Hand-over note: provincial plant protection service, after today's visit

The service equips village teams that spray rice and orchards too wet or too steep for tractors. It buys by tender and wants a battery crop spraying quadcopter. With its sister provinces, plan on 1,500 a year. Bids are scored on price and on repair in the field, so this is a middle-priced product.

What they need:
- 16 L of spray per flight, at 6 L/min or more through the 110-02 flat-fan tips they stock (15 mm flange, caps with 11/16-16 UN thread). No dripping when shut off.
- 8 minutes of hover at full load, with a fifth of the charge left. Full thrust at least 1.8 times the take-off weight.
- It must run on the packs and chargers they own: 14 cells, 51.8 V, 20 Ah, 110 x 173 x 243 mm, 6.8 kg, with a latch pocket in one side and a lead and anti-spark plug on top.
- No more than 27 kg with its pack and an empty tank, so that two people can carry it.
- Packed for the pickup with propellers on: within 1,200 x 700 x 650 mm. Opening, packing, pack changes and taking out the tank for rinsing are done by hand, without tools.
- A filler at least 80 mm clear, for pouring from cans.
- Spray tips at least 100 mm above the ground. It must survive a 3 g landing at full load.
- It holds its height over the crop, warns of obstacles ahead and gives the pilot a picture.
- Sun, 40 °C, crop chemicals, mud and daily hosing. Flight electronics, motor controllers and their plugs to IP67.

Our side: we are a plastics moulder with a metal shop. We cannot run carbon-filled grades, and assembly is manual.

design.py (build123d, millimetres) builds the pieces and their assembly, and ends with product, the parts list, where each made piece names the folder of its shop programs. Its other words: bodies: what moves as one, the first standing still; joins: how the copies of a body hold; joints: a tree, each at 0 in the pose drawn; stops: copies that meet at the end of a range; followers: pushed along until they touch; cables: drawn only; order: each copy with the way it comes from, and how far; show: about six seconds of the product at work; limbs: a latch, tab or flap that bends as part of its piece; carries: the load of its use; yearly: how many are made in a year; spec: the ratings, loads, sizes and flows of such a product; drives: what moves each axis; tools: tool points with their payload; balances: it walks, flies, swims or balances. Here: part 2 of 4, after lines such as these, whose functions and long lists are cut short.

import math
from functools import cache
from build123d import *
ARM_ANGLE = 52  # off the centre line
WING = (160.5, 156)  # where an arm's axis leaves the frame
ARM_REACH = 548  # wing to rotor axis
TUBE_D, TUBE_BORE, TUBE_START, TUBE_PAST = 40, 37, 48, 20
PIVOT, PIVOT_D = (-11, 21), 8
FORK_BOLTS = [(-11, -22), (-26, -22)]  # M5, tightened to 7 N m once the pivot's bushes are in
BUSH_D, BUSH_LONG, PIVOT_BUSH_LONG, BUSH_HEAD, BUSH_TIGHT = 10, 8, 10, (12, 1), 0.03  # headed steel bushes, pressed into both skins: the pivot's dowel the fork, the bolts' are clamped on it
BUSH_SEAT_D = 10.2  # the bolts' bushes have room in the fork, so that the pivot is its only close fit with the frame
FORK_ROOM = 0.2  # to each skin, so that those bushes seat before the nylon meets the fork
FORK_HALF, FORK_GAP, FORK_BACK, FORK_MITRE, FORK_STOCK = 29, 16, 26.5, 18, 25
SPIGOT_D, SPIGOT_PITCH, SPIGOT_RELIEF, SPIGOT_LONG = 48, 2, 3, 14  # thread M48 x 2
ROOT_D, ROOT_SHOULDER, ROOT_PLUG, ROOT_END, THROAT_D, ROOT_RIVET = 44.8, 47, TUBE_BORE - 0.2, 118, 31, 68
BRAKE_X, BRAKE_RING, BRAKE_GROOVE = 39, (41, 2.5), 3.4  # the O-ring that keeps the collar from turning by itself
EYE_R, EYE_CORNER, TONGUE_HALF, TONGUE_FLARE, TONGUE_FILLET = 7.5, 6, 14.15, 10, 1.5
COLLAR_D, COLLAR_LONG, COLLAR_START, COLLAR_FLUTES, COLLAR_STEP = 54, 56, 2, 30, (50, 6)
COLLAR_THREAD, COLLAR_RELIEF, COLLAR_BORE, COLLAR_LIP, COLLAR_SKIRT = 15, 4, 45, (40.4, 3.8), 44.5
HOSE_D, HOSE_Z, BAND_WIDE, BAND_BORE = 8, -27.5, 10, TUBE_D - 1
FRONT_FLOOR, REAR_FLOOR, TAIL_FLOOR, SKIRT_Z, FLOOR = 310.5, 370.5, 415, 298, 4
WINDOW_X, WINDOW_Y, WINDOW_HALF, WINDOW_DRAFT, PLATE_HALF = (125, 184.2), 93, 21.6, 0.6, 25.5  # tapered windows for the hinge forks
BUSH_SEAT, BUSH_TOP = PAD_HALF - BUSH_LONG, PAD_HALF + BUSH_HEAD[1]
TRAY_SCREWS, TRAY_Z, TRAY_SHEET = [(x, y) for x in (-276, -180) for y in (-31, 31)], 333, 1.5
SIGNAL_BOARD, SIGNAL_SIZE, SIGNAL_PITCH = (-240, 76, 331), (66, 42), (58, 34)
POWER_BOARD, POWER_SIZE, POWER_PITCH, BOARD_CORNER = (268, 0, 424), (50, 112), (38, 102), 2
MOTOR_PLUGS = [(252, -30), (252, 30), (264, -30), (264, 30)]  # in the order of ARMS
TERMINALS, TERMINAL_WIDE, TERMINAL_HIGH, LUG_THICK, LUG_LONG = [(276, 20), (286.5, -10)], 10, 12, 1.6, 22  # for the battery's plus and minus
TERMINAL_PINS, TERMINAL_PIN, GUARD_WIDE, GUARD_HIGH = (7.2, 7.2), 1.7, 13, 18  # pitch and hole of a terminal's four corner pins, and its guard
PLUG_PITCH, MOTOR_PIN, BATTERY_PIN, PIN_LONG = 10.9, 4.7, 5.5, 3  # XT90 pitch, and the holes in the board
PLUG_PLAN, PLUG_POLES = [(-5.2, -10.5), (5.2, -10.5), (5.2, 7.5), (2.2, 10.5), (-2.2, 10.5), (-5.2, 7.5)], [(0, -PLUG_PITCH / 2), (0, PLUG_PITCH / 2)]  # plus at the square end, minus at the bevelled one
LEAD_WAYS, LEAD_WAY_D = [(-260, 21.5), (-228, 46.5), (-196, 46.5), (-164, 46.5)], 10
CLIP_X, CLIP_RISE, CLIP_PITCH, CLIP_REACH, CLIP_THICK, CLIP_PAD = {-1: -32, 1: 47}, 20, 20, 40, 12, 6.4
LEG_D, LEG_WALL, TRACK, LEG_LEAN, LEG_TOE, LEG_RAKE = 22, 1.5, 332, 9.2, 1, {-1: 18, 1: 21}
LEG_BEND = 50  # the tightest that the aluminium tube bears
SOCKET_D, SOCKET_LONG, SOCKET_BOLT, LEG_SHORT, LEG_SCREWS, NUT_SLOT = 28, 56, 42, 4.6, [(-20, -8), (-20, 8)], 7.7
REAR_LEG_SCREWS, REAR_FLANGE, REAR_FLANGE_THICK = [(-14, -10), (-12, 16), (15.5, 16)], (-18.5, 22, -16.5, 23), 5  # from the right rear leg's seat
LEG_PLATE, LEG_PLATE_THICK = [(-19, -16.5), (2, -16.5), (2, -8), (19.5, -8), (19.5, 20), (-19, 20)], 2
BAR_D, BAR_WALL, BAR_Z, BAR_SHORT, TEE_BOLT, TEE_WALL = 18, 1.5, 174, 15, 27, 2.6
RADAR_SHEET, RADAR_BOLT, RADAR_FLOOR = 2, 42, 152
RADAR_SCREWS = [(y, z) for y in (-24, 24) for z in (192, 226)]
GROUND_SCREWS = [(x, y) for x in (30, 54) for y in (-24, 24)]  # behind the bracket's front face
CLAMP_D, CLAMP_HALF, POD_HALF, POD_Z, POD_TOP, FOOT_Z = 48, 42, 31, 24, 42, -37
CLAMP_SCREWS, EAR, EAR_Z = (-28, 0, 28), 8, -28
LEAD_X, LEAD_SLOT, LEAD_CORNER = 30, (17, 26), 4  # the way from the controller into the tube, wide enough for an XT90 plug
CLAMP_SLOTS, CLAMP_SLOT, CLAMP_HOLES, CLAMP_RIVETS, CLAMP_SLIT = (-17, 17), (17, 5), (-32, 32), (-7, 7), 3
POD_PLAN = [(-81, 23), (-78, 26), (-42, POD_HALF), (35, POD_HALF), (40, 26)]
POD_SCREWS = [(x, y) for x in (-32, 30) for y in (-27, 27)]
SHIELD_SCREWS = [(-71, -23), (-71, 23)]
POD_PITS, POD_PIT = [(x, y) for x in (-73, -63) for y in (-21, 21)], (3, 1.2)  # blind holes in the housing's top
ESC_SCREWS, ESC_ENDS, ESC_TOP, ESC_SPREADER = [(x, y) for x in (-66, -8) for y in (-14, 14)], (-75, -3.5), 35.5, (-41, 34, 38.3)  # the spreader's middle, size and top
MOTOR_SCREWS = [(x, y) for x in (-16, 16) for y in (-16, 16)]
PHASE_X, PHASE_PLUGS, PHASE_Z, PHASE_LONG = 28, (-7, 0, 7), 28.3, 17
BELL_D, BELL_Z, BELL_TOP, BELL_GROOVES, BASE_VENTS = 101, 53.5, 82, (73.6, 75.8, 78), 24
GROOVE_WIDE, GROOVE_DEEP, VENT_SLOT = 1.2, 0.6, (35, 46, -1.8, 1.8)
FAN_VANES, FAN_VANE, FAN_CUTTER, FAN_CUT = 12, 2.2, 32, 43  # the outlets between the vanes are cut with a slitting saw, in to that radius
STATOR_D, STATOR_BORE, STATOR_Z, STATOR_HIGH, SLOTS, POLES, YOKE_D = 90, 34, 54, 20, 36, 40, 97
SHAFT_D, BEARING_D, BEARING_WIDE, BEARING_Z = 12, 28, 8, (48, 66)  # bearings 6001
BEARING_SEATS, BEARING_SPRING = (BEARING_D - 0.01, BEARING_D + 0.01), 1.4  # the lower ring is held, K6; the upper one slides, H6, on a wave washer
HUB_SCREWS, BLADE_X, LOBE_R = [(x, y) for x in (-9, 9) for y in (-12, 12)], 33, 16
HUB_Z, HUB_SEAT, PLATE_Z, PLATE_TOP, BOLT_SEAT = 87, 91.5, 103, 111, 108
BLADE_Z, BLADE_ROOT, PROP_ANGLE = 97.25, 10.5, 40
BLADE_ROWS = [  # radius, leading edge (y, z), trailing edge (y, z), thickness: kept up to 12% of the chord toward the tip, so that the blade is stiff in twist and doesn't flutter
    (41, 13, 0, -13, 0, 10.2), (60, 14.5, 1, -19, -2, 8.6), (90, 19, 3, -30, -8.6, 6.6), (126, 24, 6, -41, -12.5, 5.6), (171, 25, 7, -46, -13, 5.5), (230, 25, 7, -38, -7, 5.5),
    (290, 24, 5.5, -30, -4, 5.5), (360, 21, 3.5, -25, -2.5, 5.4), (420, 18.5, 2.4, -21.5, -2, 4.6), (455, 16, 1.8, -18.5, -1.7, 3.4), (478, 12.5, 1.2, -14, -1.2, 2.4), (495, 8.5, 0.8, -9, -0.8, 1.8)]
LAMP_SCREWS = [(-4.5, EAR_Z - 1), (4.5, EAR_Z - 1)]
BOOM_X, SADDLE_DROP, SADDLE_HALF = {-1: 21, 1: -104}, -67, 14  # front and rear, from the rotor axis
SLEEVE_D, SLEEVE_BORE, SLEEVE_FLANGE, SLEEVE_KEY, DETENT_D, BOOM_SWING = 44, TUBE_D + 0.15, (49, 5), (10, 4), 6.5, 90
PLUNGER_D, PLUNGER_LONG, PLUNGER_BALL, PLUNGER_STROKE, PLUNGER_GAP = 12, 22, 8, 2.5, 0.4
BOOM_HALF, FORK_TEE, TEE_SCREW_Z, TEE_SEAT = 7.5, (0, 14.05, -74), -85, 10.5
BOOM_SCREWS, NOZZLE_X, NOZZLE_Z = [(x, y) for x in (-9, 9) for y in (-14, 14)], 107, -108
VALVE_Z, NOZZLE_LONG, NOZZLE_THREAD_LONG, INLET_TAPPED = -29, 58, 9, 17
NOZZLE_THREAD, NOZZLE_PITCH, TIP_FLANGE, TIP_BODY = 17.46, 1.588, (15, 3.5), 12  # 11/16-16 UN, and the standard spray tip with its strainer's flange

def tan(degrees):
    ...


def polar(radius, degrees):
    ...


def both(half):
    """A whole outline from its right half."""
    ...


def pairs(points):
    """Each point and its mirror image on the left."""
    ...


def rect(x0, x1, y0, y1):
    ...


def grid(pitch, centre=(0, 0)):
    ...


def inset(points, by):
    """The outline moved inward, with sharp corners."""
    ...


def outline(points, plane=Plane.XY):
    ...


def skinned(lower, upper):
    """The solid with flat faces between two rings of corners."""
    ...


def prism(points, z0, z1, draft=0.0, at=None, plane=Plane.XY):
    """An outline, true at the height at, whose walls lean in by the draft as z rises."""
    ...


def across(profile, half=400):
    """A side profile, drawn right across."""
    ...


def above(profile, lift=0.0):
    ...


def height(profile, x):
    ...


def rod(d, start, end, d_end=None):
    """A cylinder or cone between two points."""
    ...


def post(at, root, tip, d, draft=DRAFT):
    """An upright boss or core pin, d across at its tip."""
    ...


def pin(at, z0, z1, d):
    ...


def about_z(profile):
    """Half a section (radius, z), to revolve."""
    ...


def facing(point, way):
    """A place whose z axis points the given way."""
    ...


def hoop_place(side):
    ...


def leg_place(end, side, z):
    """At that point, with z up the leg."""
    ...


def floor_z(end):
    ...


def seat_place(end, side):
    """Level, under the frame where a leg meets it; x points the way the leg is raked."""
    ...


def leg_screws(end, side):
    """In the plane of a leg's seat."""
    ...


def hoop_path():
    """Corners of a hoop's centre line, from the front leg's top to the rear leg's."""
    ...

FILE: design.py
def hoop_holes():
    """Middle, direction and size of the holes for the sockets' bolts and for the tee's."""
    tops = [(hoop_place(1).inverse() * leg_place(end, 1, floor_z(end)) * Pos(0, 0, -SOCKET_BOLT)).position for end in (-1, 1)]
    tee = Plane(hoop_place(1).inverse() * leg_place(-1, 1, BAR_Z))
    return [*((at, Vector(0, 1, 0), 4.2) for at in tops), (tee.origin, tee.x_dir, 6)]


def make_leg_hoop():
    path = hoop_path()
    with BuildPart() as hoop:
        with BuildLine(Plane.XZ) as line:
            FilletPolyline(*path, radius=LEG_BEND)
        with BuildSketch(Plane(origin=line.wire() @ 0, z_dir=line.wire() % 0)):
            Circle(LEG_D / 2)
            Circle(LEG_D / 2 - LEG_WALL, mode=Mode.SUBTRACT)
        sweep(path=line.wire())
        add([rod(d, at - way * 15, at + way * 15) for at, way, d in hoop_holes()], mode=Mode.SUBTRACT)
    return hoop.part


def socket_place(end, side):
    """z up the leg, x the way it is raked."""
    return leg_place(end, side, floor_z(end)) * Rot(0, 0, 180 if end < 0 else 0)


def socket_seat(end, side):
    """The level seat under the frame, as seen from its socket."""
    return socket_place(end, side).inverse() * seat_place(end, side)


def socket_moulding(end, side):
    """A cup on a flange; slots between ribs keep the nuts from turning. The rear legs have no crossbar, so their flange is thicker and is screwed on both sides of the cup"""
    seat, screws = socket_seat(end, side), leg_screws(end, side)
    plan, thick = (rect(-27.5, 0, -15.5, 15.5), FLOOR) if end < 0 else ([(x, side * y) for x, y in rect(*REAR_FLANGE)], REAR_FLANGE_THICK)
    flange = prism([tuple((seat * Pos(*p)).position)[:2] for p in plan], -20, 20, -1, 0)
    slot_ys = [(seat * Pos(*p, -thick - 1.6)).position.Y + k * (NUT_SLOT / 2 + 1) for p in screws[:2] for k in (-1, 1)]
    if end < 0:
        webs = [*(rect(-30, -1, y - 1, y + 1) for y in slot_ys), rect(-10.3, -2, slot_ys[0], slot_ys[-1])]
        ribs = [across([(-25.5, 14), (0, 14), (0, -26), (-12, -26), (-25.5, -3)], 20) & prism(web, -30, 14, -0.6, 0) for web in webs]
    else:
        gusset = across([(0, 14), (19.5, 14), (19.5, -14), (12, -38), (0, -38)], 20) & prism(rect(1, 30, -1.25, 1.25), -40, 14, -0.6, 0)
        under = flange & seat * prism(rect(-60, 60, -60, 60), -thick - 4, 0)
        ribs = [gusset, Rot(0, 0, side * 90) * gusset, *(prism(rect(-30, 30 if side * y > 0 else -5, y - 1, y + 1), -30, 14, -0.6, -8) & under for y in slot_ys)]
    with BuildPart() as socket:
        add(post((0, 0), 8, -SOCKET_LONG, SOCKET_D - 0.6, 0.6))
        add(flange & seat * prism(rect(-60, 60, -60, 60), -thick, 0))
        add(ribs)
        add([seat * prism(rect(-60, 60, -60, 60), 0, 30), post((0, 0), 8, -SOCKET_LONG - 1, LEG_D - 1.4, 0.6)], mode=Mode.SUBTRACT)
    return socket.part


def leg_socket(end, side):
    with BuildPart() as socket:
        add(socket_moulding(end, side))
        add([pin((0, 0), -SOCKET_LONG - 1, 9, LEG_D + 0.2), rod(4.2, (0, -SOCKET_D, -SOCKET_BOLT), (0, SOCKET_D, -SOCKET_BOLT))], mode=Mode.SUBTRACT)
        add([socket_seat(end, side) * pin(p, -0.5 - (FLOOR if end < 0 else REAR_FLANGE_THICK), 1, 4.5) for p in leg_screws(end, side)], mode=Mode.SUBTRACT)
    return socket.part


def make_leg_socket_a():
    """Front left."""
    return leg_socket(-1, -1)


def make_leg_socket_b():
    """Front right."""
    return leg_socket(-1, 1)


def make_left_rear_socket():
    return leg_socket(1, -1)


def make_right_rear_socket():
    return leg_socket(1, 1)


def make_leg_plate():
    """Lies on the floor over a rear socket, from wall to wall, under the heads of its screws. The left one is turned over"""
    with BuildPart() as plate:
        with BuildSketch() as plan:
            Polygon(*LEG_PLATE, align=None)
            fillet(plan.vertices(), 2)
            with Locations(*REAR_LEG_SCREWS):
                Circle(2.15, mode=Mode.SUBTRACT)
        extrude(amount=LEG_PLATE_THICK / 2, both=True)
    return plate.part


def bar_ends():
    return [leg_place(-1, side, BAR_Z).position for side in (-1, 1)]


def tee_place(side):
    """x along the crossbar toward the middle, y up the leg as nearly as it can, z square to both."""
    leg = Plane(leg_place(-1, side, BAR_Z))
    return Plane(origin=leg.origin, x_dir=(0, -side, 0), z_dir=Vector(0, -side, 0).cross(leg.z_dir)).location


def tee_leg():
    return Plane(tee_place(1).inverse() * leg_place(-1, 1, BAR_Z)).z_dir


def tee_ends():
    return prism(rect(-20, 36, -23, 23), 0, 20, 1.5)


def tee_half(way):
    """Half of the split tee that clamps the crossbar to a front leg."""
    leg, wall = tee_leg(), TEE_WALL
    with BuildPart() as tee:
        add([rod(LEG_D + 2 * wall, leg * -30, leg * 30), rod(BAR_D + 2 * wall, (0, 0, 0), (40, 0, 0))])
        add([post((0, 0), 8, LEG_D / 2 + wall + 0.2, 9, 2), post((TEE_BOLT, 0), 7, BAR_D / 2 + wall + 0.2, 9, 2)])
        add(tee_ends() & prism(rect(-30, 50, -30, 30), 0.2, 20), mode=Mode.INTERSECT)
        add([rod(LEG_D, leg * -31, leg * 31), rod(BAR_D, (0, 0, 0), (41, 0, 0)), pin((0, 0), 0, 20, 4.4), pin((TEE_BOLT, 0), 0, 20, 4.4)], mode=Mode.SUBTRACT)
        if way < 0:
            mirror(about=Plane.XY, mode=Mode.REPLACE)
    return tee.part


def make_tee_half_a():
    return tee_half(1)


def make_tee_half_b():
    return tee_half(-1)


def bar_half():
    return bar_ends()[1].Y - BAR_SHORT


def bar_holes():
    """Point and direction of each cross hole, from the bar's middle."""
    way = Plane(tee_place(1)).z_dir
    return [((0, side * (bar_ends()[1].Y - TEE_BOLT), 0), tuple(way)) for side in (-1, 1)] + [((0, side * RADAR_BOLT, 0), (1, 0, 0)) for side in (-1, 1)]


def make_crossbar():
    with BuildPart() as bar:
        with BuildSketch(Plane.XZ):
            Circle(BAR_D / 2)
            Circle(BAR_D / 2 - BAR_WALL, mode=Mode.SUBTRACT)
        extrude(amount=bar_half(), both=True)
        add([rod(4.2, Vector(p) - Vector(way) * 12, Vector(p) + Vector(way) * 12) for p, way in bar_holes()], mode=Mode.SUBTRACT)
    return bar.part


BRACKET_R = 2
BRACKET_FRONT = [(30, RADAR_FLOOR), (30, BAR_Z - 8), (48, BAR_Z - 8), (48, BAR_Z + 8), (33, BAR_Z + 14), (33, 233)]  # right half, as (y, z)
BRACKET_LONG, BRACKET_WINDOW = 62, (18, BAR_Z - 8, 20)  # the window's half width, top and length in the floor


def make_radar_bracket():
    """A bent sheet: x = 0 is its front face."""
    t, r = RADAR_SHEET, BRACKET_R
    with BuildPart() as bracket:
        with BuildSketch(Plane.XZ) as side:
            Polygon((0, 240), (0, RADAR_FLOOR), (BRACKET_LONG, RADAR_FLOOR), (BRACKET_LONG, RADAR_FLOOR + t), (t, RADAR_FLOOR + t), (t, 240), align=None)
            for x, radius in ((0, r + t), (t, r)):
                fillet([v for v in side.vertices() if abs(v.X - x) + abs(v.Y - RADAR_FLOOR - x) < 0.01], radius)
        extrude(amount=50, both=True)
        add(prism([*BRACKET_FRONT, *((-y, z) for y, z in BRACKET_FRONT[::-1])], -1, BRACKET_LONG + 1, plane=Plane.YZ), mode=Mode.INTERSECT)
        half, top, long = BRACKET_WINDOW
        add(prism(rect(-1, long, -half, half), RADAR_FLOOR - 1, top), mode=Mode.SUBTRACT)
        add([rod(d, (-1, y, z), (t + 1, y, z)) for d, points in ((3.4, RADAR_SCREWS), (4.5, [(-RADAR_BOLT, BAR_Z), (RADAR_BOLT, BAR_Z)])) for y, z in points], mode=Mode.SUBTRACT)
        add([pin(p, RADAR_FLOOR - 1, RADAR_FLOOR + t + 1, 3.4) for p in GROUND_SCREWS], mode=Mode.SUBTRACT)
    return bracket.part


TRAY_PLAN = [(-284, -38), (-262, -60), (-252, -112), (-204, -112), (-196, -60), (-150, -60), (-150, 38), (-168, 38), (-172, 42), (-284, 42)]


def make_electronics_tray():
    """The plate that carries the flight electronics"""
    with BuildPart() as tray:
        with BuildSketch() as plate:
            Polygon(*TRAY_PLAN, align=None)
            fillet(plate.vertices(), 3)
            with Locations(*TRAY_SCREWS):
                Circle(1.7, mode=Mode.SUBTRACT)
            with Locations(LEAD_WAYS[0]):
                Circle(LEAD_WAY_D / 2 + 1.5, mode=Mode.SUBTRACT)
        extrude(amount=TRAY_SHEET)
    return tray.part


def circuit_board(size, pitch, holes=()):
    with BuildPart() as board:
        with BuildSketch():
            RectangleRounded(*size, BOARD_CORNER)
            with Locations(*grid(pitch)):
                Circle(1.6, mode=Mode.SUBTRACT)
            for at, d in holes:
                with Locations(at):
                    Circle(d / 2, mode=Mode.SUBTRACT)
        extrude(amount=1.6)
    return board.part


def plug_turn(at):
    """A motor socket and its footprint turn together, so that its plus end, where the leads leave, looks outward."""
    return 0 if at[1] < 0 else 180


def make_power_board():
    posts = [*((at, BATTERY_PIN) for at in TERMINALS), *((p, TERMINAL_PIN) for at in TERMINALS for p in grid(TERMINAL_PINS, at)), *(((x + u, y + v), MOTOR_PIN) for x, y in MOTOR_PLUGS for u, v in PLUG_POLES)]
    return circuit_board(POWER_SIZE, POWER_PITCH, [((x - POWER_BOARD[0], y), d) for (x, y), d in posts])


def make_signal_board():
    return circuit_board(SIGNAL_SIZE, SIGNAL_PITCH)


# ---- Arm clip
CLIP_BORE, CLIP_WALL, CLIP_THROAT = 41.4, 5, 32.8  # both jaws give 3.6 mm; they hold the tube with 60 N or more, 6 N m at the fold


def clip_moulding():
    """A sprung C on two struts and a foot; z runs along the folded arm."""
    c, half, throat = CLIP_REACH, CLIP_THICK / 2, CLIP_THROAT / 2
    lip = c + math.sqrt((CLIP_BORE / 2) ** 2 - throat**2)
    jaw = [(c, CLIP_BORE / 2), (c + 4, throat), (lip + 1.5, throat), (lip + 10.5, throat + 6.3), (lip + 9, throat + 8.6), (lip + 1, throat + 5), (c + 7, 24.7), (c, CLIP_BORE / 2 + CLIP_WALL + 0.1)]
    with BuildPart() as clip:
        add(post((c, 0), 0, half, CLIP_BORE + 2 * CLIP_WALL, 1) & prism(rect(0, c + 1, -40, 40), 0, half, 1))
        add([prism([(x, side * y) for x, y in jaw], 0, half, 1) for side in (-1, 1)])
        add([prism([(2, 27), (2, 21.5), (c - 24, 3.5), (c - 22, 6.5)], 0, half, 1), prism([(2, 14), (2, 9), (c - 23, -6), (c - 23, -0.5)], 0, half, 1)])
        add(prism(rect(0, 4, 9, 27.5), 0, CLIP_PITCH / 2 + 5.5, 0.6))
        add(post((c, 0), half + 1, 0, CLIP_BORE, 1), mode=Mode.SUBTRACT)
        mirror(about=Plane.XY)
    return clip.part


def make_arm_clip():
    with BuildPart() as clip:
        add(clip_moulding())
        add([rod(4.5, (-1, CLIP_RISE, k * CLIP_PITCH / 2), (4.5, CLIP_RISE, k * CLIP_PITCH / 2)) for k in (-1, 1)], mode=Mode.SUBTRACT)
    return clip.part


# ---- Folding joint
def fork_half(x, y):
    """Half the fork's height: it is tapered like the window in the frame."""
    out = WING[1] + x * math.sin(math.radians(ARM_ANGLE)) + y * math.cos(math.radians(ARM_ANGLE))
    return WINDOW_HALF - FORK_ROOM + (out - WINDOW_Y) * tan(WINDOW_DRAFT)


def spigot_profile():
    """From its end to its shoulder, as (radius, x)."""
    r, neck = SPIGOT_D / 2, SPIGOT_D / 2 - 0.7 * SPIGOT_PITCH
    return [(r - 1.3, SPIGOT_LONG), (r, SPIGOT_LONG - 1.3), (r, SPIGOT_RELIEF), (neck, SPIGOT_RELIEF), (neck, 0)]


def make_hinge_fork():
    """A length of C section with a threaded spigot for the collar, a reamed hole for the pivot's bushes, and a seat for a bush at both ends of each bolt"""
    back = lambda y: -FORK_BACK + y * tan(FORK_MITRE)
    plan = [(back(-FORK_HALF), -FORK_HALF), (0, -FORK_HALF), (0, FORK_HALF), (back(FORK_HALF), FORK_HALF)]
    with BuildPart() as fork:
        add(skinned(*([(x, y, way * fork_half(x, y)) for x, y in plan] for way in (-1, 1))))
        revolve(outline([(0, 0), (SPIGOT_LONG, 0), *((x, r) for r, x in spigot_profile())]), Axis.X)
        add([rod(2 * FORK_GAP, (-50, 0, 0), (20, 0, 0)), prism(rect(-50, 20, 0, 40), -FORK_GAP, FORK_GAP)], mode=Mode.SUBTRACT)
        add([pin(PIVOT, -30, 30, BUSH_D), *(pin(p, -30, 30, 5.2) for p in FORK_BOLTS)], mode=Mode.SUBTRACT)
        add([pin(p, way * BUSH_SEAT, way * 30, BUSH_SEAT_D) for p in FORK_BOLTS for way in (-1, 1)], mode=Mode.SUBTRACT)
    return fork.part


ROOT_FILLET = 0.8


def make_arm_root():
    """A plug that is bonded and riveted into the tube, a barrel that the collar draws against the fork, and a tongue that ends in the pivot's eye; x runs along the arm"""
    (x0, y0), r, plug, throat = PIVOT, ROOT_D / 2, ROOT_PLUG / 2, THROAT_D / 2
    with BuildPart() as root:
        with BuildSketch() as tongue:
            Polygon(*rect(x0 - EYE_R, SPIGOT_LONG, y0 - EYE_R, y0 + EYE_R), align=None)
            fillet(tongue.vertices().group_by(Axis.X)[0], EYE_CORNER)
        extrude(amount=TONGUE_HALF, both=True)
        add(rod(2 * ROOT_D, (SPIGOT_LONG, 0, 0), (ROOT_END, 0, 0)))
        fillet([edge for edge in root.edges().filter_by(GeomType.LINE) if abs(edge.center().X - SPIGOT_LONG) < 0.01], TONGUE_FILLET)
        with BuildSketch() as turned:
            Polygon((x0 - EYE_R - 1, throat), (ROOT_END - 0.6, throat), (ROOT_END, throat + 0.6), (ROOT_END, plug - 1), (ROOT_END - 1, plug), (ROOT_SHOULDER, plug), (ROOT_SHOULDER, r - 0.3), (ROOT_SHOULDER - 0.3, r),
                    (0, r), (-TONGUE_FLARE, r + TONGUE_FLARE), (x0 - EYE_R - 1, r + TONGUE_FLARE), align=None)
            fillet(turned.vertices().sort_by_distance((ROOT_SHOULDER, plug))[0], ROOT_FILLET)
            Polygon(*rect(BRAKE_X - BRAKE_GROOVE / 2, BRAKE_X + BRAKE_GROOVE / 2, BRAKE_RING[0] / 2, r), align=None, mode=Mode.SUBTRACT)
        revolve(axis=Axis.X, mode=Mode.INTERSECT)
        add([pin(PIVOT, -20, 20, PIVOT_D), rod(4.1, (ROOT_RIVET, -r, 0), (ROOT_RIVET, r, 0))], mode=Mode.SUBTRACT)
    return root.part


COLLAR_SEAT = ROOT_SHOULDER - COLLAR_START
COLLAR_TRAVEL = ROOT_RIVET - 4.2 - ROOT_SHOULDER - COLLAR_LIP[1]  # until its lip meets the heads of the rivets

def collar_section():
    """The fluted extrusion."""
    with BuildSketch() as section:
        Circle(COLLAR_D / 2)
        with PolarLocations(COLLAR_D / 2 + 2.4, COLLAR_FLUTES):
            Circle(3, mode=Mode.SUBTRACT)
        Circle(COLLAR_LIP[0] / 2 - 0.7, mode=Mode.SUBTRACT)
    return section.sketch


def make_lock_collar():
    """A union nut: it screws onto the fork, M48 x 2, and its lip clamps the root against the spigot's end. Its inside is"""
    r, thread, bore, (step, long) = COLLAR_D / 2, SPIGOT_D / 2, COLLAR_BORE / 2, COLLAR_STEP
    lip, back, relief = COLLAR_LIP[0] / 2, COLLAR_SEAT + COLLAR_LIP[1], COLLAR_THREAD + COLLAR_RELIEF
    outside = [(r - 1, 0), (r + 1, 2), (r + 1, COLLAR_LONG - long - 3), (step / 2, COLLAR_LONG - long), (step / 2, COLLAR_LONG - 0.6), (step / 2 - 0.6, COLLAR_LONG)]
    inside = [(COLLAR_SKIRT / 2, COLLAR_LONG), (COLLAR_SKIRT / 2, back), (lip, back), (lip, COLLAR_SEAT), (bore, COLLAR_SEAT), (bore, relief + 1.5), (bore + 0.4, relief), (thread + 0.2, relief),
              (thread + 0.2, COLLAR_THREAD), (thread, COLLAR_THREAD), (thread, 0)]
    section = collar_section()
    with BuildPart() as collar:
        extrude(section, COLLAR_LONG, dir=(0, 0, 1))
        revolve(about_z(outside + inside), Axis.Z, mode=Mode.INTERSECT)
    return collar.part


PIVOT_SHANK, PIVOT_LONG, PIVOT_HEAD, PIVOT_TAPPED, PIVOT_SLOT = PIVOT_D - 0.03, 2 * BUSH_TOP - 0.2, (11.5, 3), 7.5, 1.5


def make_pivot_bolt():
    """A hardened and ground sleeve bolt with a slotted head. Its M5 thread ends within the lower bush, short of the shear plane"""
    r, (head, high) = PIVOT_SHANK / 2, PIVOT_HEAD
    with BuildPart() as bolt:
        revolve(about_z([(0, -PIVOT_LONG), (r - 0.3, -PIVOT_LONG), (r, 0.3 - PIVOT_LONG), (r, 0), (head / 2, 0), (head / 2, high - 0.5), (head / 2 - 0.5, high), (0, high)]), Axis.Z)
        add([tapped((0, 0), -PIVOT_LONG, 1, 5, PIVOT_TAPPED), prism(rect(-10, 10, -PIVOT_SLOT / 2, PIVOT_SLOT / 2), high - PIVOT_SLOT, high + 1)], mode=Mode.SUBTRACT)
    return bolt.part


def make_hose_band():
    """A rubber ring on the arm with an open eye for the hose; z runs along the arm."""
    with BuildPart() as band:
        with BuildSketch():
            Circle(TUBE_D / 2 + 2)
            with Locations((HOSE_Z, 0)):
                Circle(HOSE_D / 2 + 1.7)
            with Locations((-22.5, 0)):
                Rectangle(4, 7)
            Circle(BAND_BORE / 2, mode=Mode.SUBTRACT)
            with Locations((HOSE_Z, 0)):
                Circle(HOSE_D / 2 + 0.1, mode=Mode.SUBTRACT)
            with Locations((HOSE_Z - HOSE_D / 2, 0)):
                Rectangle(6, 3, mode=Mode.SUBTRACT)
        extrude(amount=BAND_WIDE / 2, both=True)
    return band.part


# ---- Motor pod
def clamp_section():
    """The extrusion across the arm, as (y, z): a ring under a flange, with two ears and two feet."""
    with BuildSketch() as section:
        Circle(CLAMP_D / 2)
        Polygon(*rect(-POD_HALF, POD_HALF, POD_Z - 3.5, POD_Z), align=None)
        Polygon(*rect(-16, 16, 16, POD_Z), align=None)
        Polygon(*rect(-EAR, EAR, FOOT_Z, -20), align=None)
        Polygon(*rect(-19, 19, FOOT_Z, FOOT_Z + 4), align=None)
        Circle(TUBE_D / 2, mode=Mode.SUBTRACT)
    return section.sketch


def make_tube_clamp():
    section = Plane.YZ * clamp_section()
    with BuildPart() as clamp:
        extrude(section, CLAMP_HALF, both=True)
        add(prism(rect(-CLAMP_HALF, CLAMP_HALF, -CLAMP_SLIT / 2, CLAMP_SLIT / 2), FOOT_Z, -18), mode=Mode.SUBTRACT)
        for x in CLAMP_SCREWS:
            add([rod(4.5, (x, 0, EAR_Z), (x, 10, EAR_Z)), rod(4, (x, 0, EAR_Z), (x, -10, EAR_Z))], mode=Mode.SUBTRACT)
        with BuildSketch(Plane.XZ):
            with Locations(*((x, 0) for x in CLAMP_SLOTS)):
                SlotOverall(*CLAMP_SLOT, rotation=90)
        extrude(amount=30, both=True, mode=Mode.SUBTRACT)
        add([*(rod(4.1, (x, -30, 0), (x, 30, 0)) for x in CLAMP_RIVETS), *(rod(3, (x, -30, 0), (x, 30, 0)) for x in CLAMP_HOLES)], mode=Mode.SUBTRACT)
        with BuildSketch(Plane.XY.offset(POD_Z)):
            with Locations((LEAD_X, 0)):
                RectangleRounded(*LEAD_SLOT, LEAD_CORNER)
        extrude(amount=-10, mode=Mode.SUBTRACT)
        add([pin(p, POD_Z - 4, POD_Z, 3.4) for p in POD_SCREWS], mode=Mode.SUBTRACT)
        add([pin((BOOM_X[-1] + x, y), FOOT_Z, FOOT_Z + 4, 3) for x, y in BOOM_SCREWS], mode=Mode.SUBTRACT)
        for y, z in LAMP_SCREWS:
            revolve(outline([(CLAMP_HALF, y, z), (CLAMP_HALF, y, z + 1.5), (CLAMP_HALF - 6, y, z + 1.5), (CLAMP_HALF - 6, y, z + 1.25), (CLAMP_HALF - 7.6, y, z + 1.25), (CLAMP_HALF - 8.35, y, z)]),
                    Axis((0, y, z), (1, 0, 0)), mode=Mode.SUBTRACT)
    return clamp.part


def tapped(at, face, way, d, deep):
    """A blind tapped hole, with the drill's run-out and point."""
    core = (d - {3: 0.5, 4: 0.7, 5: 0.8, 8: 1}[d]) / 2
    profile = [(0, 0), (d / 2, 0), (d / 2, deep), (core, deep), (core, deep + 1.6), (0, deep + 1.6 + 0.6 * core)]
    return facing((*at[:2], face), (0, 0, way)) * Solid.revolve(about_z(profile), 360, Axis.Z)


POD_FINS = [25.6 + 2.2 * k for k in range(7)]


def pod_room():
    return prism(inset(both(POD_PLAN), 2.5), POD_Z - 1, POD_TOP - 3, 1.5, POD_Z)


def pod_casting():
    """The controller's housing, open below, with cooling fins along both sides."""
    outside = prism(both(POD_PLAN), POD_Z, POD_TOP, 1)
    with BuildPart() as pod:
        add(outside)
        add(prism([(-68, POD_TOP - 1), (-68, POD_TOP), (-62, POD_TOP + 4), (-53, POD_TOP + 4), (-52, POD_TOP - 1)], -13, 13, plane=Plane.XZ) & prism(rect(-70, -50, -12, 12), POD_TOP - 1, POD_TOP + 5, 8))
        for side in (-1, 1):
            add([prism(rect(-26, 26, z - 0.7, z + 0.7), POD_HALF - 1, POD_HALF + 2, 3, plane=Plane(origin=(0, 0, 0), x_dir=(-side, 0, 0), z_dir=(0, side, 0))) for z in POD_FINS])
        add(pod_room(), mode=Mode.SUBTRACT)
        add([post(p, POD_TOP - 2, POD_Z, 6.4, 1.5) & outside for p in POD_SCREWS + SHIELD_SCREWS] + [post(p, POD_TOP - 2, ESC_TOP, 7, 2) for p in ESC_SCREWS])
        add([post((PHASE_X, 0), POD_TOP - 4, POD_TOP + 1, 11, 2), *(pin(p, POD_TOP - 4, POD_TOP + 1, 4.5) for p in MOTOR_SCREWS)], mode=Mode.SUBTRACT)
        add([post(p, POD_TOP + 1, POD_TOP - POD_PIT[1], POD_PIT[0], 2) for p in POD_PITS], mode=Mode.SUBTRACT)
    return pod.part


def make_controller_housing():
    with BuildPart() as pod:
        add(pod_casting())
        add([tapped(p, POD_Z, 1, 3, 8) for p in POD_SCREWS + SHIELD_SCREWS] + [pin(p, ESC_TOP, POD_TOP + 5, 3) for p in ESC_SCREWS], mode=Mode.SUBTRACT)
    return pod.part


def make_pod_shield():
    """Closes the housing where it overhangs the arm."""
    with BuildPart() as shield:
        add(prism(both([*POD_PLAN[:2], (-CLAMP_HALF - 0.5, POD_HALF)]), POD_Z - 3.5, POD_Z, -1, POD_Z))
        add(prism(rect(-64, -46, -19, 19), POD_Z - 1.2, POD_Z + 1, -3), mode=Mode.SUBTRACT)
        add([pin(p, POD_Z - 4, POD_Z, 3.4) for p in SHIELD_SCREWS], mode=Mode.SUBTRACT)
    return shield.part


LAMP_PROFILE, LAMP_RINGS = [(20.4, 0), (20, 11), (18, 16.5), (13, 20), (0, 21)], (4, 8, 12)


def make_lamp_lens():
    """A ribbed dome with rings on its face and a tab; z runs along the arm and the tab hangs toward -y."""
    with BuildPart() as lens:
        revolve(about_z([(0, 0), *LAMP_PROFILE]), Axis.Z)
        for r in LAMP_RINGS:
            z = height(LAMP_PROFILE[::-1], r)
            revolve(about_z([(r - 1, z - 0.5), (r - 0.3, z + 0.6), (r + 0.3, z + 0.6), (r + 1, z - 0.5)]), Axis.Z)
        add(prism([(-11, -18), (-9.5, -35), (9.5, -35), (11, -18)], 0, 9, 2))
        with PolarLocations(0, 8, 22.5):
            add(prism([(19, -1), (22, -0.8), (22, 0.8), (19, 1)], 0, 10, 1.5))
        revolve(about_z([(0, 0), (18.1, 0), (18, 4), (17.6, 4), (17.5, 10.5), (16, 15), (12.3, 17.8), (0, 18.7)]), Axis.Z, mode=Mode.SUBTRACT)
        add([pin(p, 0, 4, 3.4) for p in LAMP_SCREWS] + [prism(rect(-7.8, 7.8, EAR_Z - 4.2, EAR_Z + 2.2), 3, 10, -2), prism(rect(-8.4, 8.4, -23.6, -20), 0, 6.6, 2)], mode=Mode.SUBTRACT)
    return lens.part


BASE_FLOOR, BASE_RIM = POD_TOP + 3, BELL_Z - 1
STATOR_TOP, SPRING_SEAT = STATOR_Z + STATOR_HIGH, BEARING_Z[1] - BEARING_SPRING


def base_casting():
    """A dish with the bearing tube; seats have 0.5 of stock. The vents let the cooling air in, and reach down to the floor, which they drain."""
    r, seat, bore = BELL_D / 2, STATOR_BORE / 2, BEARING_D / 2
    with BuildPart() as base:
        revolve(about_z([(bore - 0.4, POD_TOP), (36, POD_TOP), (r - 0.2, BASE_RIM - 3), (r, BASE_RIM), (r - 2.6, BASE_RIM), (r - 2.8, BASE_RIM - 1.4), (35, BASE_FLOOR), (seat + 2.2, BASE_FLOOR), (seat + 1.9, STATOR_Z + 0.3),
                         (seat + 0.7, STATOR_Z + 0.3), (seat + 0.3, STATOR_TOP), (bore - 0.4, STATOR_TOP), (bore - 0.7, SPRING_SEAT + 0.3), (bore - 2.3, SPRING_SEAT + 0.3), (bore - 2.6, BEARING_Z[0] + BEARING_WIDE - 0.3),
                         (bore - 0.8, BEARING_Z[0] + BEARING_WIDE - 0.3)]), Axis.Z)
        add([post(p, POD_TOP + 1, BASE_RIM - 1.5, 8, 2) for p in MOTOR_SCREWS])
        add(post((PHASE_X, 0), BASE_FLOOR + 1, POD_TOP - 1, 11, 2), mode=Mode.SUBTRACT)
        with PolarLocations(0, BASE_VENTS, 7.5):
            add(prism(rect(*VENT_SLOT), POD_TOP, BASE_RIM + 1, -2), mode=Mode.SUBTRACT)
    return base.part


def make_motor_base():
    seat, (bore, slip) = STATOR_BORE / 2, (d / 2 for d in BEARING_SEATS)
    with BuildPart() as base:
        add(base_casting())
        revolve(about_z([(0, POD_TOP), (bore + 0.4, POD_TOP), (bore, POD_TOP + 0.4), (bore, BEARING_Z[0] + BEARING_WIDE), (bore - 2, BEARING_Z[0] + BEARING_WIDE), (bore - 2, SPRING_SEAT), (slip, SPRING_SEAT),
                         (slip, STATOR_TOP - 0.4), (slip + 0.4, STATOR_TOP), (0, STATOR_TOP)]), Axis.Z, mode=Mode.SUBTRACT)
        revolve(about_z([(seat - 0.42, STATOR_TOP), (seat - 0.02, STATOR_TOP - 0.4), (seat - 0.02, STATOR_Z), (seat + 3, STATOR_Z), (seat + 3, STATOR_TOP)]), Axis.Z, mode=Mode.SUBTRACT)
        add([pin(p, POD_TOP, BASE_RIM, 4) for p in MOTOR_SCREWS], mode=Mode.SUBTRACT)
    return base.part


YOKE_TOP = STATOR_TOP + 2
BELL_INSIDE = [(YOKE_D / 2 - 2, YOKE_TOP), (YOKE_D / 2 - 2.2, BELL_TOP - 2.6), (22, BELL_TOP - 2.6), (20, STATOR_TOP + 1.4), (8.6, STATOR_TOP + 1.4), (8.4, STATOR_TOP)]


def bell_vanes():
    """A radial fan under the bell's roof. It draws air from the base's vents up through the stator's slots"""
    vane = prism(rect(BELL_INSIDE[3][0], BELL_INSIDE[0][0] + 0.6, -FAN_VANE / 2, FAN_VANE / 2), YOKE_TOP + 0.3, BELL_TOP - 2, -5)
    return [Rot(0, 0, 360 * k / FAN_VANES) * vane for k in range(FAN_VANES)]


def make_motor_bell():
    """Between the vanes, the two upper grooves are cut through as the fan's outlets."""
    r, bore = BELL_D / 2, YOKE_D / 2 + 0.02
    grooves = [p for z in BELL_GROOVES[::-1] for p in ((r, z + GROOVE_WIDE), (r - GROOVE_DEEP, z + GROOVE_WIDE), (r - GROOVE_DEEP, z), (r, z))]
    with BuildPart() as bell:
        revolve(about_z([(SHAFT_D / 2, STATOR_TOP), (SHAFT_D / 2, BELL_TOP), (r - 0.6, BELL_TOP), (r, BELL_TOP - 0.6), *grooves, (r, BELL_Z), (bore + 0.4, BELL_Z), (bore, BELL_Z + 0.4), (bore, YOKE_TOP),
                         *BELL_INSIDE]), Axis.Z)
        add(bell_vanes())
        with PolarLocations(FAN_CUT + FAN_CUTTER / 2, FAN_VANES, 180 / FAN_VANES):
            add([pin((0, 0), z, z + GROOVE_WIDE, FAN_CUTTER) for z in BELL_GROOVES[1:]], mode=Mode.SUBTRACT)
        add([pin(p, STATOR_TOP, BELL_TOP, 4) for p in HUB_SCREWS], mode=Mode.SUBTRACT)
    return bell.part


SHAFT_END, SHAFT_HEAD, SHAFT_TIGHT, SHAFT_TAPPED = BEARING_Z[0] + 0.3, (15.95, 2), 0.04, 11
JOURNAL_D = SHAFT_D + 0.005  # k5


def make_motor_shaft():
    """Hardened and ground, tight in the bell, tapped M5 for the retaining screw"""
    r, seat, (head, high) = JOURNAL_D / 2, (SHAFT_D + SHAFT_TIGHT) / 2, SHAFT_HEAD
    with BuildPart() as shaft:
        revolve(about_z([(0, SHAFT_END), (r - 0.5, SHAFT_END), (r, SHAFT_END + 0.5), (r, STATOR_TOP), (seat, STATOR_TOP), (seat, BELL_TOP), (head / 2, BELL_TOP), (head / 2, BELL_TOP + high - 0.4),
                         (head / 2 - 0.4, BELL_TOP + high), (0, BELL_TOP + high)]), Axis.Z)
        add(tapped((0, 0), SHAFT_END, 1, 5, SHAFT_TAPPED), mode=Mode.SUBTRACT)
    return shaft.part


HUB_WAIST, HUB_PAD, HUB_CORNER = 11, (28, 34), 3.5
PLATE_WAIST, PLATE_BOSS, PLATE_WEB, PLATE_DRAINS = 8, 13, 4, [(-8, 0), (8, 0)]  # a key reaches the hub's screws past the waist


def hub_plan(pad):
    """Two lobes on a bar, with or without a pad for the four screws; inside corners take the cutter's radius."""
    waist = HUB_WAIST if pad else PLATE_WAIST
    with BuildSketch() as plan:
        Rectangle(2 * BLADE_X, 2 * waist)
        with Locations((-BLADE_X, 0), (BLADE_X, 0)):
            Circle(LOBE_R)
        if pad:
            RectangleRounded(*HUB_PAD, 2)
        fillet([v for v in plan.vertices() if abs(abs(v.Y) - waist) < 0.01], HUB_CORNER)
    return plan.sketch


def make_hub_base():
    plan = Pos(0, 0, BELL_TOP) * hub_plan(True)
    with BuildPart() as hub:
        extrude(plan, HUB_Z - BELL_TOP, dir=(0, 0, 1))
        add([pin((x, 0), HUB_Z, HUB_SEAT, 2 * LOBE_R) for x in (-BLADE_X, BLADE_X)])
        add([pin((0, 0), BELL_TOP, HUB_Z, 16), *(pin(p, BELL_TOP, HUB_Z, 4.5) for p in HUB_SCREWS), *(pin((x, 0), BELL_TOP, HUB_SEAT, 6) for x in (-BLADE_X, BLADE_X))], mode=Mode.SUBTRACT)
    return hub.part


def make_hub_plate():
    plan = Pos(0, 0, PLATE_Z) * hub_plan(False)
    with BuildPart() as plate:
        extrude(plan, PLATE_WEB, dir=(0, 0, 1))
        for x in (-BLADE_X, BLADE_X):
            add(Pos(x, 0) * Solid.revolve(about_z([(0, PLATE_Z), (PLATE_BOSS, PLATE_Z), (PLATE_BOSS, PLATE_TOP - 2), (PLATE_BOSS - 2, PLATE_TOP), (0, PLATE_TOP)]), 360, Axis.Z))
            add([pin((x, 0), PLATE_Z, PLATE_TOP, 6.2), pin((x, 0), BOLT_SEAT, PLATE_TOP, 12)], mode=Mode.SUBTRACT)
        add([pin((0, 0), PLATE_Z, PLATE_TOP, 5), *(pin(p, PLATE_Z, PLATE_TOP, 3) for p in PLATE_DRAINS)], mode=Mode.SUBTRACT)
    return plate.part


POST_PROFILE = [(2.15, PLATE_Z + 3.6), (2.45, PLATE_Z + 3.3), (2.45, PLATE_Z), (4.5, PLATE_Z), (4.5, HUB_Z), (7.95, HUB_Z), (7.95, BELL_TOP + SHAFT_HEAD[1])]


def make_hub_post():
    """Stands on the shaft's head and centres the hub plate."""
    with BuildPart() as pillar:
        revolve(about_z([(0, POST_PROFILE[0][1]), *POST_PROFILE, (0, POST_PROFILE[-1][1])]), Axis.Z)
    return pillar.part


CHORD_STEPS, BLADE_EYE = [0, 0.03, 0.1, 0.22, 0.4, 0.6, 0.8, 1], 16
ROOT_SWELL, SWELL, SHANK_END = [0, 0.5, 0.82, 1, 0.96, 0.68, 0.32, 0], [0, 0.55, 0.88, 1, 1, 0.8, 0.4, 0], 100  # the aerofoil is fuller beyond the shank, for stiffness in twist
BLADE_CROWN, BLADE_BUSH = 15.4, (10.08, 13)  # the flat for the gate, and the knurled, PTFE-lined bush in the eye
TANG_Z, TANG_THICK, TANG_EYE, TANG_HOLE, TANG_TURN = -0.5, 1.5, 13, 4, 3.5  # it is turned toward the leading edge, where the blade is thickest
TANG_SIDE, TANG_END = [(16, 10), (30, 9), (44, 6.2), (68, 4)], 3  # half widths along the blade, and the radius of its corners
TANG_HOLES = [*pairs([(x, 4) for x in (14, 21, 28)]), *((x, 0) for x in (35, 42, 49, 56))]


def blade_faces(row, hand):
    """Points on the top and the underside of a cambered aerofoil, with a land at both edges: 6 mm at the root, 1 mm beyond."""
    radius, y0, z0, y1, z1, thick = row
    out = radius - BLADE_ROWS[0][0]
    camber, land, swell = 0.25 * thick * min(out / 60, 1), max(6 - out / 10, 1), ROOT_SWELL if radius < SHANK_END else SWELL
    return [[Vector(radius - BLADE_X, hand * (y0 + (y1 - y0) * s), z0 + (z1 - z0) * s + 4 * camber * s * (1 - s) + way * (land + (thick - land) * k) / 2) for s, k in zip(CHORD_STEPS, swell)] for way in (1, -1)]


def blade_section(row, hand):
    (top, under), run = blade_faces(row, hand), [s**0.7 for s in CHORD_STEPS]
    return Wire([Edge.make_spline(top, parameters=run), Edge.make_line(top[-1], under[-1]), Edge.make_spline(under, parameters=run), Edge.make_line(under[0], top[0])])


def tang_plan():
    with BuildSketch() as plan:
        Circle(TANG_EYE)
        Polygon(*both([(0, TANG_SIDE[0][1] + 1), *TANG_SIDE])[::-1], align=None)
        fillet([v for v in plan.vertices() if v.X > 0], TANG_END)
    return plan.sketch


def make_blade_tang():
    """A steel lug in the blade's root. It takes the pull at the bush, the nylon locks through its holes, and it leaves walls thin enough to pack solid"""
    plan = Pos(0, 0, TANG_Z) * tang_plan()
    with BuildPart() as tang:
        extrude(plan, TANG_THICK, dir=(0, 0, 1))
        add([pin((0, 0), -6, 6, BLADE_BUSH[1]), *(pin(p, -6, 6, TANG_HOLE) for p in TANG_HOLES)], mode=Mode.SUBTRACT)
    return tang.part


@cache
def blade(hand):
    """About its pivot, moulded over tang and bush. The blades span 990 mm, and are paired by weight to 0.3 g."""
    tang = Rot(0, 0, hand * TANG_TURN) * make_blade_tang()
    with BuildPart() as vane:
        add(Solid.make_loft([blade_section(row, hand) for row in BLADE_ROWS]))
        revolve(about_z([(0, -BLADE_ROOT / 2), (BLADE_EYE - 0.2, -BLADE_ROOT / 2), (BLADE_EYE, 0), (BLADE_EYE - 0.2, BLADE_ROOT / 2), (0, BLADE_ROOT / 2)]), Axis.Z)
        add([across([(-BLADE_CROWN, 0), (0.1 - BLADE_CROWN, 6), (-20, 6), (-20, -6), (0.1 - BLADE_CROWN, -6)], 20), pin((0, 0), -6, 6, BLADE_BUSH[1]), tang], mode=Mode.SUBTRACT)
    return vane.part


def make_blade_ccw():
    return blade(1)


def make_blade_cw():
    return blade(-1)


# ---- Spray boom
BOOM_SIDE = [(SADDLE_HALF, 0), (SADDLE_HALF, -4), (8, -4), (9.5, -78), (NOZZLE_X - 8, -96), (NOZZLE_X + 8, -96), (NOZZLE_X + 8, NOZZLE_Z), (NOZZLE_X - 9, NOZZLE_Z), (NOZZLE_X - 10, -106), (56, -100), (53, -103),
             (38, -101), (34, -97), (9, -93)]  # right half, as (x, z)


def boom_cores():
    """The stem's hollow, drawn upward, and the bar's channels and eyes, drawn downward"""
    channel = lambda k: prism(rect(*sorted((k * 7.4, k * (NOZZLE_X - 7))), -4.6, 4.6), -125, -78, 1, -100) - above([(-120, -103), (0, -80), (120, -103)])
    return prism(rect(-4.2, 4.2, -4, 4), -89, 20, -0.6), [*(channel(k) for k in (-1, 1)), *(post((k * NOZZLE_X, 0), -125, -96, 8.2, 0.6) for k in (-1, 1))]


def make_nozzle_fork():
    side = [*BOOM_SIDE, *((-x, z) for x, z in BOOM_SIDE[::-1])]
    stem, below = boom_cores()
    with BuildPart() as fork:
        add(prism(side, 0, BOOM_HALF, 0.7, plane=Plane.XZ))
        add(prism(rect(-SADDLE_HALF, SADDLE_HALF, -4.1, 1), 0, 19, 0.7, plane=Plane.XZ))
        mirror(about=Plane.XZ)
        add(rod(7.2, (0, BOOM_HALF - 1, TEE_SCREW_Z), (0, TEE_SEAT, TEE_SCREW_Z), 7))
        add([prism(rect(-20, 20, -20, 20), 0, 5), stem, *below, *(pin(p, -5, 0, 3.4) for p in BOOM_SCREWS)], mode=Mode.SUBTRACT)
        add(rod(2.3, (0, 0, TEE_SCREW_Z), (0, TEE_SEAT, TEE_SCREW_Z)), mode=Mode.SUBTRACT)
    return fork.part


SADDLE_R, SADDLE_END, SADDLE_LUG, SADDLE_STEM = 25.4, POD_PLAN[0][0] - BOOM_X[1] - 0.3, 36, 18
SLEEVE_START, SLEEVE_END, SLEEVE_FLAT = -SADDLE_HALF - 0.2 - SLEEVE_FLANGE[1], SADDLE_END + SLEEVE_KEY[1], POD_Z - 3.6


def make_swivel_sleeve():
    """Bonded on a rear arm, it bears the saddle; its end is keyed under the pod's shield, and three holes take the detent's ball. z runs outward along the arm, y up"""
    r, bore, (flange, thick) = SLEEVE_D / 2, SLEEVE_BORE / 2, SLEEVE_FLANGE
    with BuildPart() as sleeve:
        revolve(about_z([(bore, SLEEVE_START), (flange / 2, SLEEVE_START), (flange / 2, SLEEVE_START + thick), (r, SLEEVE_START + thick), (r, SLEEVE_END - 0.5), (r - 0.5, SLEEVE_END), (bore, SLEEVE_END)]), Axis.Z)
        add([prism(rect(-r, r, SLEEVE_FLAT, r), SADDLE_END, SLEEVE_END), prism(rect(-SLEEVE_KEY[0] / 2, SLEEVE_KEY[0] / 2, 0, r), SADDLE_END, SLEEVE_END)], mode=Mode.SUBTRACT)
        add([rod(DETENT_D, (0, 0, 0), (*polar(r + 1, turn - 90), 0)) for turn in (-BOOM_SWING, 0, BOOM_SWING)], mode=Mode.SUBTRACT)
    return sleeve.part


def saddle_core():
    """The hollow of the stem: room to drive the plunger, and the bore for its thread."""
    end = -SLEEVE_D / 2 - PLUNGER_LONG - 1
    return rod(PLUNGER_D + 0.9, (0, SADDLE_DROP - 2, 0), (0, end, 0), PLUNGER_D + 0.4) + rod(10, (0, end, 0), (0, -SLEEVE_D / 2 + 1, 0), 9.5)


def saddle_moulding():
    """A ring on a hollow stem, which lets the rear fork swing up; z runs outward along the arm, y up."""
    long, lug = SADDLE_HALF, 90 - math.degrees(math.acos((POD_Z - 3.5) / (SADDLE_R - 0.3)))
    with BuildPart() as saddle:
        add([rod(2 * SADDLE_R, (0, 0, 0), (0, 0, z), 2 * (SADDLE_R - abs(z) * tan(0.6))) for z in (-long, SADDLE_END)])
        add(post((0, 0), SADDLE_END - 1, SADDLE_LUG, 2 * SADDLE_R - 0.9, 0.6) & prism([(0, 0), polar(45, -90 - lug), (0, -60), polar(45, -90 + lug)], SADDLE_END - 1, SADDLE_LUG, 0.6, SADDLE_END))
        add(rod(SADDLE_STEM, (0, -SLEEVE_D / 2, 0), (0, SADDLE_DROP + 2, 0)))
        add([prism(rect(-19, 19, SADDLE_DROP, SADDLE_DROP + 4), *sorted((0, way * long)), way * 0.6, 0) for way in (-1, 1)])
        add([saddle_core(), *(post((0, 0), way * (SADDLE_LUG + 1), 0, SLEEVE_D + 0.2, 0.65) for way in (-1, 1))], mode=Mode.SUBTRACT)
    return saddle.part


def make_fork_saddle():
    with BuildPart() as saddle:
        add(saddle_moulding())
        add([rod(PLUNGER_D, (0, SADDLE_DROP, 0), (0, 0, 0)), *(rod(3.4, (y, SADDLE_DROP - 1, x), (y, SADDLE_DROP + 5, x)) for x, y in BOOM_SCREWS)], mode=Mode.SUBTRACT)
    return saddle.part


VALVE_FACE, VALVE_FLOOR, VALVE_CHAMBER, VALVE_SEAT, VALVE_LIFT = 23, 5, 14, (7, 3.6), 1.5
VALVE_THREAD, VALVE_PITCH, VALVE_THREAD_LONG, NOZZLE_RELIEF = 20, 1.5, 9, 3


def nozzle_cores():
    """The inlet opens into a ring round the valve's raised seat, and the outlet leaves through the seat's middle"""
    (seat, bore), axis = VALVE_SEAT, lambda y, up=0: (0, y, VALVE_Z + up)
    inlet = post((0, 0), 10, -INLET_TAPPED - 3, 6.4, 0.6) + post((0, 0), -INLET_TAPPED - 2, VALVE_Z + 4, 4.4, 0.6)
    outlet = post((0, 0), -NOZZLE_LONG - 10, VALVE_Z - 15, 10.3, 0.6) + post((0, 0), VALVE_Z - 16, VALVE_Z + 1, 4.4, 0.6)
    ring = rod(VALVE_CHAMBER - 0.4, axis(VALVE_FLOOR), axis(VALVE_FACE + 1), VALVE_CHAMBER) - rod(seat + 0.4, axis(VALVE_FLOOR), axis(VALVE_FACE), seat)
    return inlet, outlet, ring.fuse(rod(bore - 0.4, axis(0), axis(VALVE_FACE), bore), rod(2.9, axis(0, 5.25), axis(VALVE_FLOOR + 1, 5.25)))


def male_thread(d, end, long, way):
    """What the lathe takes off round a thread that runs from an end, up (1) or down (-1) its axis, to a relief."""
    r, relief = d / 2, end + way * long
    profile = [(r - 1, end), (r, end + way), (r, relief), (r - 1.1, relief), (r - 1.1, relief + way * NOZZLE_RELIEF), (r + 1, relief + way * NOZZLE_RELIEF), (r + 1, end)]
    return Solid.revolve(about_z(profile), 360, Axis.Z)


def nozzle_moulding():
    r = NOZZLE_THREAD / 2
    with BuildPart() as body:
        revolve(about_z([(0, 0), (6.6, 0), (6.6, -8), (9, -8.2), (9, -10), (6.4, -10.2), (6.4, -NOZZLE_LONG + 18), (r + 0.3, -NOZZLE_LONG + 15), (r + 0.3, -NOZZLE_LONG), (0, -NOZZLE_LONG)]), Axis.Z)
        add(rod(VALVE_THREAD + 0.6, (0, 4, VALVE_Z), (0, VALVE_FACE, VALVE_Z)) + rod(10, (0, 0, VALVE_Z), (0, 4, VALVE_Z), VALVE_THREAD + 0.6))
        add(list(nozzle_cores()), mode=Mode.SUBTRACT)
    return body.part


def make_nozzle_body():
    """Inlet M8 x 1, valve thread M20 x 1.5, cap thread 11/16-16 UN."""
    with BuildPart() as body:
        add(nozzle_moulding())
        add([male_thread(NOZZLE_THREAD, -NOZZLE_LONG, NOZZLE_THREAD_LONG, 1), facing((0, 0, VALVE_Z), (0, 1, 0)) * male_thread(VALVE_THREAD, VALVE_FACE, VALVE_THREAD_LONG, -1)], mode=Mode.SUBTRACT)
        add([pin((0, 0), -INLET_TAPPED, 0, 8), pin((0, 0), -INLET_TAPPED - 2, 0, 7)], mode=Mode.SUBTRACT)
    return body.part


NUT_TOP, NUT_FLOOR, NUT_RELIEF = 10.5, -TIP_FLANGE[1], (NOZZLE_THREAD + 0.3, -1)
NUT_CORE = NOZZLE_THREAD - 1.082 * NOZZLE_PITCH


def cap_moulding():
    """A winged nut; z = 0 is the body's end."""
    hole, core = TIP_BODY / 2 + 0.15, NUT_CORE / 2
    with BuildPart() as cap:
        revolve(about_z([(hole, -6.5), (9, -6.5), (10.6, -5.4), (11.4, -3), (11.7, NUT_TOP), (core - 0.05, NUT_TOP), (core - 0.2, NUT_FLOOR), (hole, NUT_FLOOR)]), Axis.Z)
        with PolarLocations(0, 4, 45):
            add(prism(rect(10, 17, -1.5, 1.5), -3, NUT_TOP, -1, NUT_TOP) & prism([(9, -3), (14, -3), (18, 2), (18, NUT_TOP), (9, NUT_TOP)], -2, 2, plane=Plane.XZ))
    return cap.part


def make_nozzle_cap():
    """Its flat floor clamps the tip's flange; the thread and its relief run on past the body's end."""
    relief, start = NUT_RELIEF
    with BuildPart() as cap:
        add(cap_moulding())
        add([pin((0, 0), start, NUT_TOP, NOZZLE_THREAD), pin((0, 0), NUT_FLOOR, start, relief)], mode=Mode.SUBTRACT)
    return cap.part


# ---- Standard parts, to their sizes. A screw's origin is under its head and its shank points to -z.
HEADS = {"ISO4762": {3: (5.5, 3), 4: (7, 4), 5: (8.5, 5)}, "ISO7380": {3: (5.7, 1.65), 4: (7.6, 2.2), 5: (9.5, 2.75), 6: (10.5, 3.3)}, "TAPPING": {2.9: (5.5, 2.4), 4.2: (8, 3.5)}}
NUTS = {3: (5.5, 2.4, 4), 4: (7, 3.2, 5), 5: (8, 4.7, 6.2)}


@cache
def make_screw(name):
    kind, size = name.split()
    d, long = (float(v) for v in size.lstrip("M").split("x"))
    head, high = HEADS[kind][d]
    crown = {"ISO4762": [(0.9, 1), (1, 0.9)], "ISO7380": [(0.42, 1), (0.9, 0.4), (1, 0.15)], "TAPPING": [(0.65, 1), (1, 0.55)]}[kind]
    tip = [(d / 2, 0.8 * d - long), (0.1 * d, -long)] if kind == "TAPPING" else [(d / 2, 0.12 * d - long), (0.38 * d, -long)]
    with BuildPart() as screw:
        revolve(about_z([(0, high), *((r * head / 2, z * high) for r, z in crown), (head / 2, 0), (d / 2, 0), *tip, (0, -long)]), Axis.Z)
        with BuildSketch(Plane.XY.offset(high)):
            RegularPolygon(d * (0.45 if kind == "ISO4762" else 0.36), 6)
        extrude(amount=-0.55 * high, mode=Mode.SUBTRACT)
    return screw.part


@cache
def make_nut(d):
    flats, hexagon, high = NUTS[d]
    with BuildPart() as nut:
        with BuildSketch():
            RegularPolygon(flats / 2, 6, major_radius=False)
        extrude(amount=hexagon)
        add(pin((0, 0), hexagon, high, flats - 0.6))
        add(pin((0, 0), 0, high, d), mode=Mode.SUBTRACT)
    return nut.part


def make_ring(bore, outside, high, z=0.0):
    """A washer, sleeve, insert or bearing ring."""
    with BuildPart() as ring:
        with BuildSketch(Plane.XY.offset(z)):
            Circle(outside / 2)
            Circle(bore / 2, mode=Mode.SUBTRACT)
        extrude(amount=high)
    return ring.part


def make_headed_bush(bore, long):
    """z = 0 is the face under its head."""
    r, (head, high) = (BUSH_D + BUSH_TIGHT) / 2, BUSH_HEAD
    with BuildPart() as bush:
        revolve(about_z([(bore / 2, -long), (r - 0.3, -long), (r, 0.5 - long), (r, 0), (head / 2, 0), (head / 2, high), (bore / 2, high)]), Axis.Z)
    return bush.part


def make_rivet(d, grip):
    """A blind rivet with a dome head, as set."""
    r, high = d / 2, 0.42 * d
    with BuildPart() as rivet:
        revolve(about_z([(0, 0.3 * high), (0.6 * r, 0.3 * high), (0.6 * r, high), (1.35 * r, 0.82 * high), (2.1 * r, 0.35 * high), (2.1 * r, 0), (r, 0), (r, -grip),
                         (1.45 * r, -grip - 0.75 * r), (1.05 * r, -grip - 1.9 * r), (0.9 * r, -grip - 2.4 * r), (0, -grip - 2.4 * r)]), Axis.Z)
    return rivet.part

def make_o_ring(bore, cord):
    with BuildPart() as ring:
        Torus((bore + cord) / 2, cord / 2)
    return ring.part


def make_bearing_spring():
    """A wave washer for a bearing of 28 mm, at its working height."""
    inside, outside, thick = 23, 27.6, 0.3
    wave = (BEARING_SPRING - thick) / 2
    edge = lambda d: Edge.make_spline([(*polar(d / 2, a), wave + wave * math.cos(math.radians(3 * a))) for a in range(0, 360, 10)], periodic=True)
    with BuildPart() as washer:
        extrude(Face.make_surface_from_curves(edge(inside), edge(outside)), amount=thick, dir=(0, 0, 1))
    return washer.part


def make_plunger_body():
    """A ball plunger M12 x 22; z = 0 is its mouth."""
    r = PLUNGER_BALL / 2
    lip = 0.12 * r
    mouth = math.sqrt(r**2 - (r - PLUNGER_STROKE - lip) ** 2) + 0.02
    with BuildPart() as body:
        add(pin((0, 0), -PLUNGER_LONG, 0, PLUNGER_D))
        chamfer(body.edges().filter_by(GeomType.CIRCLE), 0.08 * PLUNGER_D)
        add([pin((0, 0), -lip, 0, 2 * mouth), pin((0, 0), -lip - 0.6 * PLUNGER_LONG, -lip, PLUNGER_BALL + 0.1), prism(rect(-PLUNGER_D, PLUNGER_D, -1, 1), -PLUNGER_LONG, 2.5 - PLUNGER_LONG)], mode=Mode.SUBTRACT)
    return body.part


def make_plunger_ball():
    with BuildPart() as ball:
        Sphere(PLUNGER_BALL / 2)
    return ball.part


# ---- Units as sold
def block(x, y, z0, z1, radius=0.0):
    """A box between pairs of limits, with round upright edges."""
    box = prism(rect(*x, *y), z0, z1)
    return box.fillet(radius, box.edges().filter_by(Axis.Z)) if radius else box


def make_arm_tube():
    with BuildPart() as tube:
        with BuildSketch(Plane.YZ.offset(TUBE_START)):
            Circle(TUBE_D / 2)
            Circle(TUBE_BORE / 2, mode=Mode.SUBTRACT)
        extrude(amount=ARM_REACH + TUBE_PAST - TUBE_START)
        # drilled in one jig, so that the rivets set the motor upright
        add([rod(4.1, (ARM_REACH + CLAMP_RIVETS[0], 0, 0), (ARM_REACH + CLAMP_RIVETS[0], 25, 0)), rod(4.1, (ROOT_RIVET, -25, 0), (ROOT_RIVET, 25, 0))], mode=Mode.SUBTRACT)
    return tube.part


def make_stator():
    """Wound laminations, 36 slots"""
    with BuildPart() as stator:
        with BuildSketch(Plane.XY.offset(STATOR_Z)):
            Circle(STATOR_D / 2)
            Circle(STATOR_BORE / 2, mode=Mode.SUBTRACT)
            with PolarLocations(STATOR_D / 2 - 5, SLOTS):
                Rectangle(12, 1.6, mode=Mode.SUBTRACT)
        extrude(amount=STATOR_HIGH)
        add(pin((0, 0), STATOR_Z + 5, STATOR_TOP, 62) - pin((0, 0), STATOR_Z, STATOR_TOP, STATOR_BORE + 6), mode=Mode.SUBTRACT)
    return stator.part


def make_magnet_ring():
    """A steel yoke with 40 magnets"""
    with BuildPart() as ring:
        with BuildSketch(Plane.XY.offset(STATOR_Z)):
            Circle(YOKE_D / 2)
            Circle(YOKE_D / 2 - 1.4, mode=Mode.SUBTRACT)
            with PolarLocations(STATOR_D / 2 + 1.5, POLES):
                Rectangle(2, 5.8)
        extrude(amount=YOKE_TOP - STATOR_Z)
    return ring.part


ESC_Z = POD_Z + 1
